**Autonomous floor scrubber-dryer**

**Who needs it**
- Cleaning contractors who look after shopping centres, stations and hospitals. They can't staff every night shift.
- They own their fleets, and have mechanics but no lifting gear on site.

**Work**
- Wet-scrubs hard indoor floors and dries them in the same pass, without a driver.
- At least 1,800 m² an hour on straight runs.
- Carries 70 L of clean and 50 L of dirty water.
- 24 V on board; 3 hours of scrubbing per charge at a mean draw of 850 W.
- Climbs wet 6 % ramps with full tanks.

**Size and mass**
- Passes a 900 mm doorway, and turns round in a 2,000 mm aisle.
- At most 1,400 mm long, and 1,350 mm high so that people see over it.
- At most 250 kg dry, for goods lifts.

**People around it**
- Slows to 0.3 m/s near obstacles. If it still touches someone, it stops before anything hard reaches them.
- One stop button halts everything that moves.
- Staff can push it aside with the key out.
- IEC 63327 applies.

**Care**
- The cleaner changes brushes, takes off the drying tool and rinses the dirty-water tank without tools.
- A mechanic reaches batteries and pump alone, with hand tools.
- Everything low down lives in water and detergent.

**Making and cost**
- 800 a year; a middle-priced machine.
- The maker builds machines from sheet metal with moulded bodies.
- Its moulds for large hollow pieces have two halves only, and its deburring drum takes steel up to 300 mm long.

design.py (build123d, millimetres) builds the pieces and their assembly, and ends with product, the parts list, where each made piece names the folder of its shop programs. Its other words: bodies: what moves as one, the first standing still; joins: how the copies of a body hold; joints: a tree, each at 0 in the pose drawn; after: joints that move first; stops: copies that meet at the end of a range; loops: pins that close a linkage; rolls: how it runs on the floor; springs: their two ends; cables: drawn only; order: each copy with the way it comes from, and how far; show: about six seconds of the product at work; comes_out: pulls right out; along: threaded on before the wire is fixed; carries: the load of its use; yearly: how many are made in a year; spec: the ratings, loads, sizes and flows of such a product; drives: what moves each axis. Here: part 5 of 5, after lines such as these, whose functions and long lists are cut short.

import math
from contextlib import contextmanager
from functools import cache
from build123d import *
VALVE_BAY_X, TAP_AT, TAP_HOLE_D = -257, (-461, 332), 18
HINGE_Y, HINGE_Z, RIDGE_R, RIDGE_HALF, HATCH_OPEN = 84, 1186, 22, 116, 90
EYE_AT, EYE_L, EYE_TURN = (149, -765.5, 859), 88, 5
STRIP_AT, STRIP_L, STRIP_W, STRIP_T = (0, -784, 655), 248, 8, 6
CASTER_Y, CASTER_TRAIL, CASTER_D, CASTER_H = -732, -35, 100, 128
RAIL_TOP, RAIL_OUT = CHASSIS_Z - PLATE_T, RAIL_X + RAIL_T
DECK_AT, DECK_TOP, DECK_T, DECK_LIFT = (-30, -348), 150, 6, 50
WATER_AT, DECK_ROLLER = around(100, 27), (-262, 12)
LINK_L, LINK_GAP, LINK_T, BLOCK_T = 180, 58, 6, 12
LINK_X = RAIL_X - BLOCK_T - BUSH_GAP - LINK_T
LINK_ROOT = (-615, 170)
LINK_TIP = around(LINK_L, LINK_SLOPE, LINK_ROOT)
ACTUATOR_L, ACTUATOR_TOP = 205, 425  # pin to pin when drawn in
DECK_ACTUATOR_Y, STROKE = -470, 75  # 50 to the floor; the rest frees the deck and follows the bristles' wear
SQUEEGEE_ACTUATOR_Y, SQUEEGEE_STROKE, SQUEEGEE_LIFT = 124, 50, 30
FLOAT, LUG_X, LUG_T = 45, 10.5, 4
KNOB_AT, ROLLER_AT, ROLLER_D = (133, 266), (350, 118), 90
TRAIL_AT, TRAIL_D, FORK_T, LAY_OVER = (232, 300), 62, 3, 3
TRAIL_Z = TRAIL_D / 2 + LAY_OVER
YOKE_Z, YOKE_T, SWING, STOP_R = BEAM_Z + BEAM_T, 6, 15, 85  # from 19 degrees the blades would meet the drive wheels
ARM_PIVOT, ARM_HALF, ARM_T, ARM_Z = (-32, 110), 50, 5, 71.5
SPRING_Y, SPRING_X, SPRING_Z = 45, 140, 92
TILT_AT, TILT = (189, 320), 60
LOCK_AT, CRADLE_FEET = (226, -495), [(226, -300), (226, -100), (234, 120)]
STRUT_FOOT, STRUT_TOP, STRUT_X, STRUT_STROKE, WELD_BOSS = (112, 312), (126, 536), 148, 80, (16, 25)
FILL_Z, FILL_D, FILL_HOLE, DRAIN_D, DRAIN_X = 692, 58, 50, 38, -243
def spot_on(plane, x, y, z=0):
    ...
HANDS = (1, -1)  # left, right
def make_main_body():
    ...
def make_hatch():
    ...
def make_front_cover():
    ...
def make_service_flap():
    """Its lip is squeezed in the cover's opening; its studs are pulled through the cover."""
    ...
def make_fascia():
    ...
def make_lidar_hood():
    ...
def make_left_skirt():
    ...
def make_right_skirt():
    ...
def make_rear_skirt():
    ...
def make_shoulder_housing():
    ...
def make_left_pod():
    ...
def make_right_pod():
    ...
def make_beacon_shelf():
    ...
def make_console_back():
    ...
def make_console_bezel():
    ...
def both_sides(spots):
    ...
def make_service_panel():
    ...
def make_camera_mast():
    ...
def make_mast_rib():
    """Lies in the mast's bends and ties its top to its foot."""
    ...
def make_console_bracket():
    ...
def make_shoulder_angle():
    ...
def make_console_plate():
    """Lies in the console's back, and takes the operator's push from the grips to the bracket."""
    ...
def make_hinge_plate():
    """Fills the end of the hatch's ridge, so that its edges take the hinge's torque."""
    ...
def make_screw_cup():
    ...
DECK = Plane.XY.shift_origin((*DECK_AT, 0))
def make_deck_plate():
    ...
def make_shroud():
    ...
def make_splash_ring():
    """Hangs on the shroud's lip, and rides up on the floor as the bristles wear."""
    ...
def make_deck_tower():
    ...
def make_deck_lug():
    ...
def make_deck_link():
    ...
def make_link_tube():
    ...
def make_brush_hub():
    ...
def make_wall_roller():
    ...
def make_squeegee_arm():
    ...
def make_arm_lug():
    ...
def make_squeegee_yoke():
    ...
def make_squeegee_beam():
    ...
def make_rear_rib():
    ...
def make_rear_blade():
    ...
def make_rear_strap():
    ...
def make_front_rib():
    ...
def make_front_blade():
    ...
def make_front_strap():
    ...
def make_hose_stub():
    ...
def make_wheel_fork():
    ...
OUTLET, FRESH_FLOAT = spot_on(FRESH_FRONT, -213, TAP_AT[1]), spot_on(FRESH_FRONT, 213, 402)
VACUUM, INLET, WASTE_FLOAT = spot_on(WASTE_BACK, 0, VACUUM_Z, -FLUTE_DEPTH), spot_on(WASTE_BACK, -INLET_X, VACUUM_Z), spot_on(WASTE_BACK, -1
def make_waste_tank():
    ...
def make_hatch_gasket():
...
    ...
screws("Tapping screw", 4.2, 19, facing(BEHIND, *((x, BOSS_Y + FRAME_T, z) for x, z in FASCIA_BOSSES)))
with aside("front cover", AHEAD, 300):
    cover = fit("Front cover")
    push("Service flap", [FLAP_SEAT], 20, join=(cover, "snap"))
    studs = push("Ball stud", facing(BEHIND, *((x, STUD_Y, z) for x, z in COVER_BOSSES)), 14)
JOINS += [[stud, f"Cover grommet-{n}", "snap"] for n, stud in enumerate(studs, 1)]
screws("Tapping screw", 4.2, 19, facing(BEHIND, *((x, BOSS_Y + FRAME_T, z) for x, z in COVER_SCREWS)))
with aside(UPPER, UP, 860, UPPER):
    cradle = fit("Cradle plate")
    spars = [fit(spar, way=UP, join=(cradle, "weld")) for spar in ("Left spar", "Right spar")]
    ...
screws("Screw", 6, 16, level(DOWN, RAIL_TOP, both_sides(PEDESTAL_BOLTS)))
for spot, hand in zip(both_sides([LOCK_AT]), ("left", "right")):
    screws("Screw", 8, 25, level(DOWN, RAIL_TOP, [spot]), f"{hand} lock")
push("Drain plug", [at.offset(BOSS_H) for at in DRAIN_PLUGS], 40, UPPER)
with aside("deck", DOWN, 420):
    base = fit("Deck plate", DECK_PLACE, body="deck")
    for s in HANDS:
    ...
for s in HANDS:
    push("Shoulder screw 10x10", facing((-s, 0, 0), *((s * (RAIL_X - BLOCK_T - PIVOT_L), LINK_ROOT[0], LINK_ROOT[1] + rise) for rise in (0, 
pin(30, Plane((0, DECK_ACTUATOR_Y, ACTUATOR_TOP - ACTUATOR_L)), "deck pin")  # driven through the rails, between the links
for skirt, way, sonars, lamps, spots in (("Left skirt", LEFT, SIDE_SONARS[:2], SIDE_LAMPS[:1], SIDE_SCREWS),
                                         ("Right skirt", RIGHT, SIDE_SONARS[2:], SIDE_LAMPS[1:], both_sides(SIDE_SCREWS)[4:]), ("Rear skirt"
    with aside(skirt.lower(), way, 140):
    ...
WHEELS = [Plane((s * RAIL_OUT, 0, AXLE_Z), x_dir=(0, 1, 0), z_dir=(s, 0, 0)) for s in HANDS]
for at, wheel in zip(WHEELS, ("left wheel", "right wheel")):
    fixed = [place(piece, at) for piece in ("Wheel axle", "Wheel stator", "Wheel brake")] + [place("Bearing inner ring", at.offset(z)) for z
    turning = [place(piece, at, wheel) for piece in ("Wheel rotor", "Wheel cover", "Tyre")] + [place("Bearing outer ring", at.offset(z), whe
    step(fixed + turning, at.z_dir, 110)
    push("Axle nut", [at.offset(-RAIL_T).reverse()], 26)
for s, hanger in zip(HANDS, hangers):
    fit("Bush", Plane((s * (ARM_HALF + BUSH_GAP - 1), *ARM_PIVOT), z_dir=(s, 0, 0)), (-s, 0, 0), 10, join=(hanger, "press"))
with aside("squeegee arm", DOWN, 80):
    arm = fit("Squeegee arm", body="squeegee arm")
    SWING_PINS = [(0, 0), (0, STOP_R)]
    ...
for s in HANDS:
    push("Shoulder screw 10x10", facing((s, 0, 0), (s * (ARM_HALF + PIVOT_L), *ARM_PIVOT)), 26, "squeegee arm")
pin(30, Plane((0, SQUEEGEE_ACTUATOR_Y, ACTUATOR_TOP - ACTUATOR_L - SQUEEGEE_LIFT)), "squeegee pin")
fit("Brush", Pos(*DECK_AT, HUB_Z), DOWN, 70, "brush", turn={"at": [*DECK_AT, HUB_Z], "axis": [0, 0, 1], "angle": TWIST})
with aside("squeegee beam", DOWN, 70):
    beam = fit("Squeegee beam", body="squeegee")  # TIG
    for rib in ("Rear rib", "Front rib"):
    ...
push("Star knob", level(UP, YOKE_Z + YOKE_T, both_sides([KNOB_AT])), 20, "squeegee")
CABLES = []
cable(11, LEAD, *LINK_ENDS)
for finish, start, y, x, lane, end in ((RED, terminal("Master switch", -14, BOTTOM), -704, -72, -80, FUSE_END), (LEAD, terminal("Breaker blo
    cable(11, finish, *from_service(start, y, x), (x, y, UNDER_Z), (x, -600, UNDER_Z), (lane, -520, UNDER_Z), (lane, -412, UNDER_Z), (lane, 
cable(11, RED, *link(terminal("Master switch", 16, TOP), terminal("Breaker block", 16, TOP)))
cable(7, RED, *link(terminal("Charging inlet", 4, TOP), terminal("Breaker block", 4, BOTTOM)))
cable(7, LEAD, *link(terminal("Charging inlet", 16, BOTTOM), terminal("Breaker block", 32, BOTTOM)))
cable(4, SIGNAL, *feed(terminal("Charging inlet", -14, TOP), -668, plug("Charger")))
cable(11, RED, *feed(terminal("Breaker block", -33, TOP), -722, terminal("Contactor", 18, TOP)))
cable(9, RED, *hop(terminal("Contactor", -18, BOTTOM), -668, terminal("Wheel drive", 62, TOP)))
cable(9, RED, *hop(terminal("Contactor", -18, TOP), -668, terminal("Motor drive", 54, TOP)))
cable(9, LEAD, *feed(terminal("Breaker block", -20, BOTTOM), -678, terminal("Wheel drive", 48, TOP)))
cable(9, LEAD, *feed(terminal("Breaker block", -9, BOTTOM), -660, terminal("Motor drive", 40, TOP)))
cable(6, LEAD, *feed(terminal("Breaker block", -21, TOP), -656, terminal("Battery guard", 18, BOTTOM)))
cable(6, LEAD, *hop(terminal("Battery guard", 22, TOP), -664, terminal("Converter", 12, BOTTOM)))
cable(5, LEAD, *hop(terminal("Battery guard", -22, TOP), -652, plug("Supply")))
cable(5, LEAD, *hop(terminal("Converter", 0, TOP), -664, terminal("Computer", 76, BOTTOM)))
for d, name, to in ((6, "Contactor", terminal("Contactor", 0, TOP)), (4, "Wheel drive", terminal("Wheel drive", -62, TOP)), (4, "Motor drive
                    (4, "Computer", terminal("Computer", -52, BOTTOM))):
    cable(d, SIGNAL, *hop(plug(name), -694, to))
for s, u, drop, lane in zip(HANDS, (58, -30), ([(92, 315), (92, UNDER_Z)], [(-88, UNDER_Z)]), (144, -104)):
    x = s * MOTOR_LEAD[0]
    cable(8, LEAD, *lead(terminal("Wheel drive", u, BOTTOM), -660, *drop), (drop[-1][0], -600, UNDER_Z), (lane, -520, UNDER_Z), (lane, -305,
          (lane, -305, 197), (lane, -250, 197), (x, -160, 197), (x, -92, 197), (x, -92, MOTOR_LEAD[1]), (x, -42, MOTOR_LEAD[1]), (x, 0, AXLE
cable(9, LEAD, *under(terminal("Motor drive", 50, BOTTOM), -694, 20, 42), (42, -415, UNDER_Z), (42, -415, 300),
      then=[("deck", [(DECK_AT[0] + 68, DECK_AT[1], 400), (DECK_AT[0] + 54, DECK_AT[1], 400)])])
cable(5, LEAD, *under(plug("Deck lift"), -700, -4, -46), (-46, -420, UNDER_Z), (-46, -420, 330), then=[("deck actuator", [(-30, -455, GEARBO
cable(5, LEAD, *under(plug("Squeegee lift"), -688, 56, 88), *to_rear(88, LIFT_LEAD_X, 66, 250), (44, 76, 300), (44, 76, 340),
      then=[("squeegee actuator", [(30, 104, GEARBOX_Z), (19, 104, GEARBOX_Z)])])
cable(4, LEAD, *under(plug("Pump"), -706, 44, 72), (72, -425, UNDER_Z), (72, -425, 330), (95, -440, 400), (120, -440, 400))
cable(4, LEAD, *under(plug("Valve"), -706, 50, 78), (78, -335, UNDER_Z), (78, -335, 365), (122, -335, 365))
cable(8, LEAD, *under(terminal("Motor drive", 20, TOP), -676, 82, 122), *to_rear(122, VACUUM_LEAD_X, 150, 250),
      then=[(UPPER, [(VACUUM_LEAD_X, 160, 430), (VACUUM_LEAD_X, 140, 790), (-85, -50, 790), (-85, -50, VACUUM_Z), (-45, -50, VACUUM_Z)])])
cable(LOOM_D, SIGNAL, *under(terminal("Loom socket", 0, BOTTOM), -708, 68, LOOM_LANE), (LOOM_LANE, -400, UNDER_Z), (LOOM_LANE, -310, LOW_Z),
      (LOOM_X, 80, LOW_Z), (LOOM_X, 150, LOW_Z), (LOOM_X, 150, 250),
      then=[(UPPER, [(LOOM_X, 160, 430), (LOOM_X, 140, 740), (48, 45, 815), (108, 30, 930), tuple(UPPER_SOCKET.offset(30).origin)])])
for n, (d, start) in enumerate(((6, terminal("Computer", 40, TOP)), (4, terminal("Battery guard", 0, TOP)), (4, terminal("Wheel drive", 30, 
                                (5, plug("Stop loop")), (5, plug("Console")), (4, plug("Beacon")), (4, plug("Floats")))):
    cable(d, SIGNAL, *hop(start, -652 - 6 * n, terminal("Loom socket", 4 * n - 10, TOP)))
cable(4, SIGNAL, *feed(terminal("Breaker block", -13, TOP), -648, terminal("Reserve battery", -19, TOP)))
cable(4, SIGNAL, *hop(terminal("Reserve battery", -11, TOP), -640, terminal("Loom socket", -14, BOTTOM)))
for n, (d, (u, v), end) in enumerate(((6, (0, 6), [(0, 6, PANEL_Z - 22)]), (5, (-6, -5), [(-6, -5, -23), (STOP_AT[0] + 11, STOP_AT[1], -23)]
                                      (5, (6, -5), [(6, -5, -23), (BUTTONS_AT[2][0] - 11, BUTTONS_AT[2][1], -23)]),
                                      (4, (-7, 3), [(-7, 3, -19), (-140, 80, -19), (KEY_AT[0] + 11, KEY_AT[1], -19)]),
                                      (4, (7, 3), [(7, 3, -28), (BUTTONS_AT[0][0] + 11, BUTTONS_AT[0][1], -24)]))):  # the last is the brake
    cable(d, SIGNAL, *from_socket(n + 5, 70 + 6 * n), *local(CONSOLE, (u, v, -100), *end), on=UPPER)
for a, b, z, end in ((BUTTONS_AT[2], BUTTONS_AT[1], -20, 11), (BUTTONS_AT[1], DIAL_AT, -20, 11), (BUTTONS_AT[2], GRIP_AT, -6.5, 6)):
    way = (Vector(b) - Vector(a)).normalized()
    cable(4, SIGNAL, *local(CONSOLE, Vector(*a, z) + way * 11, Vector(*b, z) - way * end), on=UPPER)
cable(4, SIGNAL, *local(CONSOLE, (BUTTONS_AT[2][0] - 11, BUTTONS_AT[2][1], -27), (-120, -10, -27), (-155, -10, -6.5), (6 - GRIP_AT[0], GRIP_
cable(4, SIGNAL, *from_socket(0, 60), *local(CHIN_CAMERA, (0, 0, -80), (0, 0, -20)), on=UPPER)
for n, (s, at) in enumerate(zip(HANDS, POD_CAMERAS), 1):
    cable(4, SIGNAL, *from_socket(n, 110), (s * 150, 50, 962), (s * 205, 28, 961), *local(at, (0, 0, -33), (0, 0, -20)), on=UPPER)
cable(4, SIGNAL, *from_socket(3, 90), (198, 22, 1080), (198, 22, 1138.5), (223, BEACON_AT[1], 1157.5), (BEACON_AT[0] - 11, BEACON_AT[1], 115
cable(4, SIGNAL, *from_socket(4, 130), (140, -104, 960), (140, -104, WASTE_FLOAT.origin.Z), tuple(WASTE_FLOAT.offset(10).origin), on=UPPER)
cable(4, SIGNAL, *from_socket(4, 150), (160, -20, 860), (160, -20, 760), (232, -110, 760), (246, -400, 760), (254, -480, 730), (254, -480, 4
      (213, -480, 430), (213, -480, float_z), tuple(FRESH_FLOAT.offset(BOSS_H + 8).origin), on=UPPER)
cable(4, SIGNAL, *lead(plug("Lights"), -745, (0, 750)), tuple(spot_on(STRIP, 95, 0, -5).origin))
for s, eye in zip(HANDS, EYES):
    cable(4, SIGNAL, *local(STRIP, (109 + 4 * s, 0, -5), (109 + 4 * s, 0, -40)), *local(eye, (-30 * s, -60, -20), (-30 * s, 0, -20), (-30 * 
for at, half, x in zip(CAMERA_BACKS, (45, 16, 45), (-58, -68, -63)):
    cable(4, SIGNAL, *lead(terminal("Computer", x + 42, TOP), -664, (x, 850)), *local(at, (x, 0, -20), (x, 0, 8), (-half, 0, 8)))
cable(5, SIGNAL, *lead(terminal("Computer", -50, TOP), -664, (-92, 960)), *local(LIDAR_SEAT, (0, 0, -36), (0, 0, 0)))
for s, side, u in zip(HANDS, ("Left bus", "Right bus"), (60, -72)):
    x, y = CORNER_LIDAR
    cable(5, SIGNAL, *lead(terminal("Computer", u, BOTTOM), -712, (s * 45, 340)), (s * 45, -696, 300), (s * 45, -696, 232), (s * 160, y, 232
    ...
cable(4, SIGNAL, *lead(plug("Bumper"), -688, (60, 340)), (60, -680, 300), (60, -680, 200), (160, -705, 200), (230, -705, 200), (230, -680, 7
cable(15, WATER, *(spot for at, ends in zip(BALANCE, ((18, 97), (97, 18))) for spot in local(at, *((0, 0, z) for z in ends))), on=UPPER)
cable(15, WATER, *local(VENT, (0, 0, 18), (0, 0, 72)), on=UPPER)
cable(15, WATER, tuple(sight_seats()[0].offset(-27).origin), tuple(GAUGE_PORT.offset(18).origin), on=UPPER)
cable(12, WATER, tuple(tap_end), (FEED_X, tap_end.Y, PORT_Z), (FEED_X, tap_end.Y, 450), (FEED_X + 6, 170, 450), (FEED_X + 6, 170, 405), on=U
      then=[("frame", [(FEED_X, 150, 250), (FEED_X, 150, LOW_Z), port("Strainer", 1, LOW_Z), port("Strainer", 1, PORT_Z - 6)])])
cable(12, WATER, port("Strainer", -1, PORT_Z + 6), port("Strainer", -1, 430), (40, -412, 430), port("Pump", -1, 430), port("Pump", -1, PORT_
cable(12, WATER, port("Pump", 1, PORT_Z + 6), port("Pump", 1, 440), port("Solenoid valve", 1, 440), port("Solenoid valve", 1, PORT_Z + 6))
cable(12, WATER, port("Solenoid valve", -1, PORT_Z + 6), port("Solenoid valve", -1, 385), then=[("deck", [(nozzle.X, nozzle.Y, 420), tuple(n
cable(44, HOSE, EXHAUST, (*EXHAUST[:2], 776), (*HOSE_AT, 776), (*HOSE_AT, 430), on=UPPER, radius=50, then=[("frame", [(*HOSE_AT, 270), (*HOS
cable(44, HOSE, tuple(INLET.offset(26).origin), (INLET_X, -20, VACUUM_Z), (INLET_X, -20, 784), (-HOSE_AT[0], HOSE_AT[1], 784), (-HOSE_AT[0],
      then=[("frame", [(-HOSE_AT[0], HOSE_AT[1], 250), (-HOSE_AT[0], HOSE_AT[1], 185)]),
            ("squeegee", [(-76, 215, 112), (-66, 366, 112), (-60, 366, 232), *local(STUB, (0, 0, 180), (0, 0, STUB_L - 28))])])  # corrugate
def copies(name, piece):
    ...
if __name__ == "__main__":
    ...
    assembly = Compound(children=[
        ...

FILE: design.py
        *copies("Control board", make_control_board()),  # Control board
        *copies("Screw M3x6", make_screw(3, 6)),  # Screw M3x6
        *copies("Camera mast", make_camera_mast()),  # Camera mast
        *copies("Mast rib", make_mast_rib()),  # Mast rib
        *copies("Depth camera", make_depth_camera()),  # Depth camera
        *copies("Mono camera", make_mono_camera()),  # Mono camera
        *copies("Screw M8x20", make_screw(8, 20)),  # Screw M8x20
        *copies("Body sleeve", make_sleeve("Body sleeve")),  # Body sleeve
        *copies("Main body", make_main_body()),  # Main body
        *copies("Rivet nut", make_rivet_nut()),  # Rivet nut
        *copies("Filler neck", make_filler_neck()),  # Filler neck
        *copies("Hose clip", make_hose_clip()),  # Hose clip
        *copies("Button screw M6x20", make_button_screw(6, 20)),  # Button screw M6x20
        *copies("Sight tube", make_sight_tube()),  # Sight tube
        *copies("Sight elbow", make_sight_elbow()),  # Sight elbow
        *copies("Screw M6x40", make_screw(6, 40)),  # Screw M6x40
        *copies("Tap knob", make_tap_knob()),  # Tap knob
        *copies("Fill hose", make_fill_hose()),  # Fill hose
        *copies("Fill hose clamp", make_hose_clamp(FILL_D)),  # Fill hose clamp
        *copies("Filler cap", make_filler_cap()),  # Filler cap
        *copies("Waste tank", make_waste_tank()),  # Waste tank
        *copies("Drain tail", make_drain_tail()),  # Drain tail
        *copies("Hatch gasket", make_hatch_gasket()),  # Hatch gasket
        *copies("Level switch", make_level_switch()),  # Level switch
        *copies("Sealing ring", make_sealing_ring()),  # Sealing ring
        *copies("Pipe collar", make_pipe_collar()),  # Pipe collar
        *copies("Riser pipe", make_riser_pipe()),  # Riser pipe
        *copies("Debris basket", make_debris_basket()),  # Debris basket
        *copies("Float cage", make_float_cage()),  # Float cage
        *copies("Drain hose", make_drain_hose()),  # Drain hose
        *copies("Drain hose clamp", make_hose_clamp(DRAIN_D)),  # Drain hose clamp
        *copies("Drain cap", make_drain_cap()),  # Drain cap
        *copies("Vacuum motor", make_vacuum_motor()),  # Vacuum motor
        *copies("Inlet ring", make_inlet_ring()),  # Inlet ring
        *copies("Screw M6x70", make_screw(6, 70)),  # Screw M6x70
        *copies("Console bracket", make_console_bracket()),  # Console bracket
        *copies("Shoulder angle", make_shoulder_angle()),  # Shoulder angle
        *copies("Shoulder housing", make_shoulder_housing()),  # Shoulder housing
        *copies("Insert nut", make_insert_nut()),  # Insert nut
        *copies("Side camera", make_side_camera()),  # Side camera

        *copies("Left pod", make_left_pod()),  # Left pod
        *copies("Right pod", make_right_pod()),  # Right pod
        *copies("Beacon shelf", make_beacon_shelf()),  # Beacon shelf
        *copies("Beacon base", make_beacon_base()),  # Beacon base
        *copies("Screw M4x20", make_screw(4, 20)),  # Screw M4x20
        *copies("Beacon lens", make_beacon_lens()),  # Beacon lens
        *copies("Screw cup", make_screw_cup()),  # Screw cup
        *copies("Button screw M5x10", make_button_screw(5, 10)),  # Button screw M5x10
        *copies("Hinge post", make_hinge_post()),  # Hinge post
        *copies("Hinge cover", make_hinge_cover()),  # Hinge cover
        *copies("Hinge spindle", make_hinge_spindle()),  # Hinge spindle
        *copies("Button screw M5x16", make_button_screw(5, 16)),  # Button screw M5x16
        *copies("Hatch", make_hatch()),  # Hatch
        *copies("Hinge plate", make_hinge_plate()),  # Hinge plate
        *copies("Console back", make_console_back()),  # Console back
        *copies("Grip switch", make_grip_switch()),  # Grip switch
        *copies("Console plate", make_console_plate()),  # Console plate
        *copies("Console bezel", make_console_bezel()),  # Console bezel
        *copies("Touch screen", make_touch_screen()),  # Touch screen
        *copies("Stop button", make_stop_button()),  # Stop button
        *copies("Panel nut", make_nut(22, 26, 4)),  # Panel nut
        *copies("Key switch", make_key_switch()),  # Key switch
        *copies("Speed dial", make_speed_dial()),  # Speed dial
        *copies("Push button", make_push_button()),  # Push button
        *copies("Left skirt", make_left_skirt()),  # Left skirt
        *copies("Screw M4x10", make_screw(4, 10)),  # Screw M4x10
        *copies("Right skirt", make_right_skirt()),  # Right skirt
        *copies("Rear skirt", make_rear_skirt()),  # Rear skirt
        *copies("Fascia", make_fascia()),  # Fascia
        *copies("Light strip", make_light_strip()),  # Light strip
        *copies("Long LED strip", make_led_strip(STRIP_L - 12)),  # Long LED strip
        *copies("Eye strip", make_eye_strip()),  # Eye strip
        *copies("Short LED strip", make_led_strip(EYE_L - 10)),  # Short LED strip
        *copies("Top lidar", make_top_lidar()),  # Top lidar
        *copies("Screw M3x8", make_screw(3, 8)),  # Screw M3x8
        *copies("Lidar hood", make_lidar_hood()),  # Lidar hood
        *copies("Front cover", make_front_cover()),  # Front cover
        *copies("Charging inlet", make_charging_inlet()),  # Charging inlet
        *copies("Service panel", make_service_panel()),  # Service panel
        *copies("Service flap", make_service_flap()),  # Service flap
        *copies("Ball stud", make_ball_stud()),  # Ball stud
        *copies("Deck plate", make_deck_plate()),  # Deck plate
        *copies("Deck tower", make_deck_tower()),  # Deck tower
        *copies("Deck lug", make_deck_lug()),  # Deck lug
        *copies("Shroud", make_shroud()),  # Shroud
        *copies("Splash ring", make_splash_ring()),  # Splash ring
        *copies("Tapping screw 4.2x19", make_tapping_screw(4.2, 19)),  # Tapping screw 4.2x19
        *copies("Brush motor", make_brush_motor()),  # Brush motor
        *copies("Brush shaft", make_brush_shaft()),  # Brush shaft
        *copies("Screw M8x25", make_screw(8, 25)),  # Screw M8x25
        *copies("Water nozzle", make_water_nozzle()),  # Water nozzle
        *copies("Brush hub", make_brush_hub()),  # Brush hub
        *copies("Washer M8", make_washer(8)),  # Washer M8
        *copies("Shoulder screw 10x10", make_shoulder_screw(10, 10)),  # Shoulder screw 10x10
        *copies("Roller sleeve", make_sleeve("Roller sleeve")),  # Roller sleeve
        *copies("Wall roller", make_wall_roller()),  # Wall roller
        *copies("Roller knob", make_roller_knob()),  # Roller knob
        *copies("Link tube", make_link_tube()),  # Link tube
        *copies("Tied link", make_deck_link()),  # Tied link
        *copies("Bush", make_bush()),  # Bush
        *copies("Deck link", make_deck_link()),  # Deck link
        *copies("Shoulder screw 8x30", make_shoulder_screw(8, 30)),  # Shoulder screw 8x30
        *copies("Squeegee arm", make_squeegee_arm()),  # Squeegee arm
        *copies("Arm lug", make_arm_lug()),  # Arm lug
        *copies("Squeegee yoke", make_squeegee_yoke()),  # Squeegee yoke
        *copies("Nut M5", make_lock_nut(5)),  # Nut M5
        *copies("Screw M5x40", make_screw(5, 40)),  # Screw M5x40
        *copies("Screw M6x20", make_screw(6, 20)),  # Screw M6x20
        *copies("Slide washer", make_slide_washer()),  # Slide washer
        *copies("Centring spring", make_centring_spring()),  # Centring spring
        *copies("Brush", make_brush()),  # Brush
        *copies("Squeegee beam", make_squeegee_beam()),  # Squeegee beam
        *copies("Rear rib", make_rear_rib()),  # Rear rib
        *copies("Front rib", make_front_rib()),  # Front rib
        *copies("Hose stub", make_hose_stub()),  # Hose stub
        *copies("Knob stud", make_stud(25)),  # Knob stud
        *copies("Wheel fork", make_wheel_fork()),  # Wheel fork
        *copies("Rear blade", make_rear_blade()),  # Rear blade
        *copies("Rear strap", make_rear_strap()),  # Rear strap
        *copies("Front blade", make_front_blade()),  # Front blade
        *copies("Front strap", make_front_strap()),  # Front strap
        *copies("Trail wheel", make_trail_wheel()),  # Trail wheel
        *copies("Axle sleeve", make_sleeve("Axle sleeve")),  # Axle sleeve
        *copies("Button screw M6x45", make_button_screw(6, 45)),  # Button screw M6x45
        *copies("Star knob", make_star_knob()),  # Star knob
    ])


def hinge(name, on, moves, at, axis, **words):
    return {"name": name, "type": "hinge", "on": on, "moves": moves, "at": list(at), "axis": list(axis), **words}


def floating(name, on, at, run_out):
    """A rod's pin in its slots: with the rod run out, the floor carries the tool."""
    return {"name": f"{name} float", "type": "turn-slide", "on": on, "moves": f"{name} pin", "at": at, "axis": DOWN, "about": LEFT,
            "range": {"slide": [0, FLOAT], "turn": [0, 0]}, "after": {f"{name} lift": run_out}, "holds_by": "load"}


def damper(s, hand):
    top, along = (s * STRUT_X, *STRUT_TOP), (Vector(0, *STRUT_FOOT) - Vector(0, *STRUT_TOP)).normalized()
    return [hinge(f"{hand} damper", UPPER, f"{hand} damper", top, LEFT),
            {"name": f"{hand} damper rod", "type": "slide", "on": f"{hand} damper", "moves": f"{hand} damper rod", "at": list(Vector(top) + along * 130), "axis": list(along)}]


def lifts(deck, squeegee):
    return {"deck lift": deck, "squeegee lift": squeegee, "deck float.slide": 0, "squeegee float.slide": 0}


UPPER_ROOT, UPPER_TIP = (0, LINK_ROOT[0], LINK_ROOT[1] + LINK_GAP), (0, LINK_TIP[0], LINK_TIP[1] + LINK_GAP)
DECK_PIN, ARM_PIN = (0, DECK_ACTUATOR_Y, ACTUATOR_TOP - ACTUATOR_L), (0, SQUEEGEE_ACTUATOR_Y, ACTUATOR_TOP - ACTUATOR_L - SQUEEGEE_LIFT)
SQUEEGEE_RANGE = [SQUEEGEE_LIFT - SQUEEGEE_STROKE, SQUEEGEE_LIFT]
UNLOCKED = 20 * 360
product = {
    "name": "Autonomous floor scrubber-dryer",
    "yearly": 800,
    "pieces": PIECES,
    "bodies": BODIES,
    "joins": JOINS,

    "joints": [
        *(hinge(wheel, "frame", wheel, at.origin, LEFT) for wheel, at in zip(("left wheel", "right wheel"), WHEELS)),
        hinge("caster swivel", "frame", "caster fork", (0, CASTER_Y, CASTER_H), UP),
        hinge("caster wheel", "caster fork", "caster wheel", CASTER_AXLE, LEFT),
        hinge("deck actuator", "frame", "deck actuator", (0, DECK_ACTUATOR_Y, ACTUATOR_TOP), LEFT),
        {"name": "deck lift", "type": "slide", "on": "deck actuator", "moves": "deck actuator rod", "at": [0, DECK_ACTUATOR_Y, ACTUATOR_TOP - 120], "axis": DOWN, "range": [0, STROKE],
         "after": {"deck float.slide": 0}},
        hinge("upper links", "frame", "upper links", UPPER_ROOT, LEFT),
        hinge("deck", "upper links", "deck", UPPER_TIP, LEFT),
        *(hinge(link, "frame", link, (s * (LINK_X + 3), *LINK_ROOT), LEFT) for s, link in zip(HANDS, ("left link", "right link"))),
        floating("deck", "deck", DECK_PIN, STROKE),
        hinge("brush", "deck", "brush", (*DECK_AT, DECK_TOP), UP),
        hinge("deck roller", "deck", "deck roller", spot_on(DECK, *DECK_ROLLER, DECK_TOP + 6).origin, UP),
        hinge("squeegee actuator", "frame", "squeegee actuator", (0, SQUEEGEE_ACTUATOR_Y, ACTUATOR_TOP), LEFT),
        {"name": "squeegee lift", "type": "slide", "on": "squeegee actuator", "moves": "squeegee actuator rod", "at": [0, SQUEEGEE_ACTUATOR_Y, ACTUATOR_TOP - 120],
         "axis": UP, "range": SQUEEGEE_RANGE, "after": {"squeegee float.slide": 0}},
        hinge("squeegee arm", "frame", "squeegee arm", (0, *ARM_PIVOT), LEFT),
        floating("squeegee", "squeegee arm", ARM_PIN, SQUEEGEE_RANGE[0]),
        hinge("squeegee swing", "squeegee arm", "squeegee", (0, 0, YOKE_Z + 3), UP, range=[-SWING, SWING]),
        *(hinge(f"{hand} trail wheel", "squeegee", f"{hand} trail wheel", (s * TRAIL_AT[0], TRAIL_AT[1], TRAIL_Z), LEFT) for s, hand in zip(HANDS, ("left", "right"))),
        *(hinge(f"{hand} roller", "squeegee", f"{hand} roller", (s * ROLLER_AT[0], ROLLER_AT[1], YOKE_Z + 6), UP) for s, hand in zip(HANDS, ("left", "right"))),
        hinge("tilt", "frame", UPPER, (0, *TILT_AT), RIGHT, range=[0, TILT], after={"left lock": UNLOCKED, "right lock": UNLOCKED}, holds_by="hand"),
        *({"name": f"{hand} lock", "type": "screw", "on": UPPER, "moves": f"{hand} lock", "at": [*spot, RAIL_TOP], "axis": DOWN, "pitch": 1.25, "range": [0, UNLOCKED], "comes_out": True}
          for spot, hand in zip(both_sides([LOCK_AT]), ("left", "right"))),
        *(joint for s, hand in zip(HANDS, ("left", "right")) for joint in damper(s, hand)),
        hinge("tap", UPPER, "tap", (OUTLET.origin.X, *TAP_AT), LEFT, range=[0, 90], holds_by=["Tap-1", "Tap spindle-1"]),
        hinge("hatch", UPPER, "hatch", (0, HINGE_Y, HINGE_Z), RIGHT, range=[0, HATCH_OPEN], holds_by=["Hinge post-1", "Hinge spindle-1"])],
    "loops": [*({"between": [link, "deck"], "at": [s * (LINK_X + 3), *LINK_TIP], "axis": LEFT} for s, link in zip(HANDS, ("left link", "right link"))),
              *({"between": [f"{hand} damper rod", "frame"], "at": [s * STRUT_X, *STRUT_FOOT], "axis": LEFT} for s, hand in zip(HANDS, ("left", "right"))),
              {"between": ["deck actuator rod", "deck pin"], "at": DECK_PIN, "axis": LEFT},
              {"between": ["squeegee actuator rod", "squeegee pin"], "at": ARM_PIN, "axis": LEFT}],
    "stops": [*({"joint": "deck float.slide", "at": at, "between": ["Shoulder screw 8x30-1", "Deck lug-1"]} for at in (0, FLOAT)),
              *({"joint": "squeegee float.slide", "at": at, "between": ["Shoulder screw 8x30-2", "Arm lug-1"]} for at in (0, FLOAT)),
              *({"joint": "squeegee swing", "at": s * SWING, "between": ["Squeegee yoke-1", swing_pins[1]]} for s in HANDS),
              {"joint": "hatch", "at": HATCH_OPEN, "between": ["Hinge spindle-1", "Hinge post-1"]}, {"joint": "hatch", "at": 0, "between": ["Hatch-1", "Hatch gasket-1"]},
              {"joint": "tilt", "at": 0, "between": [feet[0], deck_plate]}, {"joint": "tilt", "at": TILT, "between": tilt_stops[0]},
              *({"joint": "tap", "at": at, "between": ["Tap spindle-1", "Tap-1"]} for at in (0, 90)),
              *({"joint": "deck lift", "at": at, "between": ["Deck actuator rod-1", "Deck actuator-1"]} for at in (0, STROKE)),
              *({"joint": "squeegee lift", "at": at, "between": ["Squeegee actuator rod-1", "Squeegee actuator-1"]} for at in SQUEEGEE_RANGE)],
    "springs": [{"copy": f"Centring spring-{n}", "from": ["squeegee arm", [s * ARM_HALF, SPRING_Y, SPRING_Z]], "to": ["squeegee", [s * (ARM_HALF + SPRING_L), SPRING_Y, SPRING_Z]]}
                for n, s in enumerate(HANDS, 1)],
    "drives": [*({"joint": wheel, "by": [f"Wheel stator-{n}", f"Wheel rotor-{n}"], "rated": 20, "peak": 45, "speed": 690, "brake": True}
                 for n, wheel in enumerate(("left wheel", "right wheel"), 1)),
               {"joint": "brush", "by": ["Brush motor-1", "Brush shaft-1"], "rated": 27, "peak": 60, "speed": 960},
               {"joint": "deck lift", "by": ["Deck actuator-1", "Deck actuator rod-1"], "rated": 750, "peak": 1000, "speed": 10, "brake": True},
               {"joint": "squeegee lift", "by": ["Squeegee actuator-1", "Squeegee actuator rod-1"], "rated": 750, "peak": 1000, "speed": 10, "brake": True}],
    "rolls": {"along": AHEAD, "wheels": [["left wheel", "Tyre-1"], ["right wheel", "Tyre-2"], ["caster wheel", "Caster wheel-1"]]},
    "cables": CABLES,
    "order": STEPS[0],
    "show": [{"move": lifts(0, SQUEEGEE_LIFT), "seconds": 0.6}, {"light": True, "seconds": 0.3},
             {"move": {**lifts(DECK_LIFT, 0), "brush": 360}, "seconds": 1},
             *({"move": {**lifts(DECK_LIFT, 0), "roll": 600 * n, "brush": 360 + 1080 * n, "squeegee swing": swing, "left trail wheel": 1110 * n, "right trail wheel": 1110 * n},
                "seconds": 1.4, "steady": True} for n, swing in ((1, 12), (2, -12))),
             {"move": {**lifts(0, SQUEEGEE_LIFT), "squeegee swing": 0}, "seconds": 0.8}, {"move": {**lifts(0, SQUEEGEE_LIFT), "hatch": HATCH_OPEN}, "seconds": 1}],
    "carries": [{"on": ["Chassis plate-1"], "newtons": 1200}],  # 70 litres of fresh and 50 of waste water
    # The watts are the mean draw at work, with brush and vacuum at full speed; the hours hold at that draw
    "spec": {"size": [790, None, 1210], "grams": 227000, "volts": 24, "watts": 850, "run_hours": 3,
             "flows": [{"of": "water", "bar": 0.05, "in": list(OUTLET.origin), "out": list(spot_on(OUTLET, 31, 0, 40).origin), "open": {"tap": 0}, "shut": {"tap": 90}, "bore": 7},
                       {"of": "air", "bar": 0.12, "in": list(INLET.offset(20).origin), "out": list(VACUUM.offset(20).origin), "bore": 30}]},
}
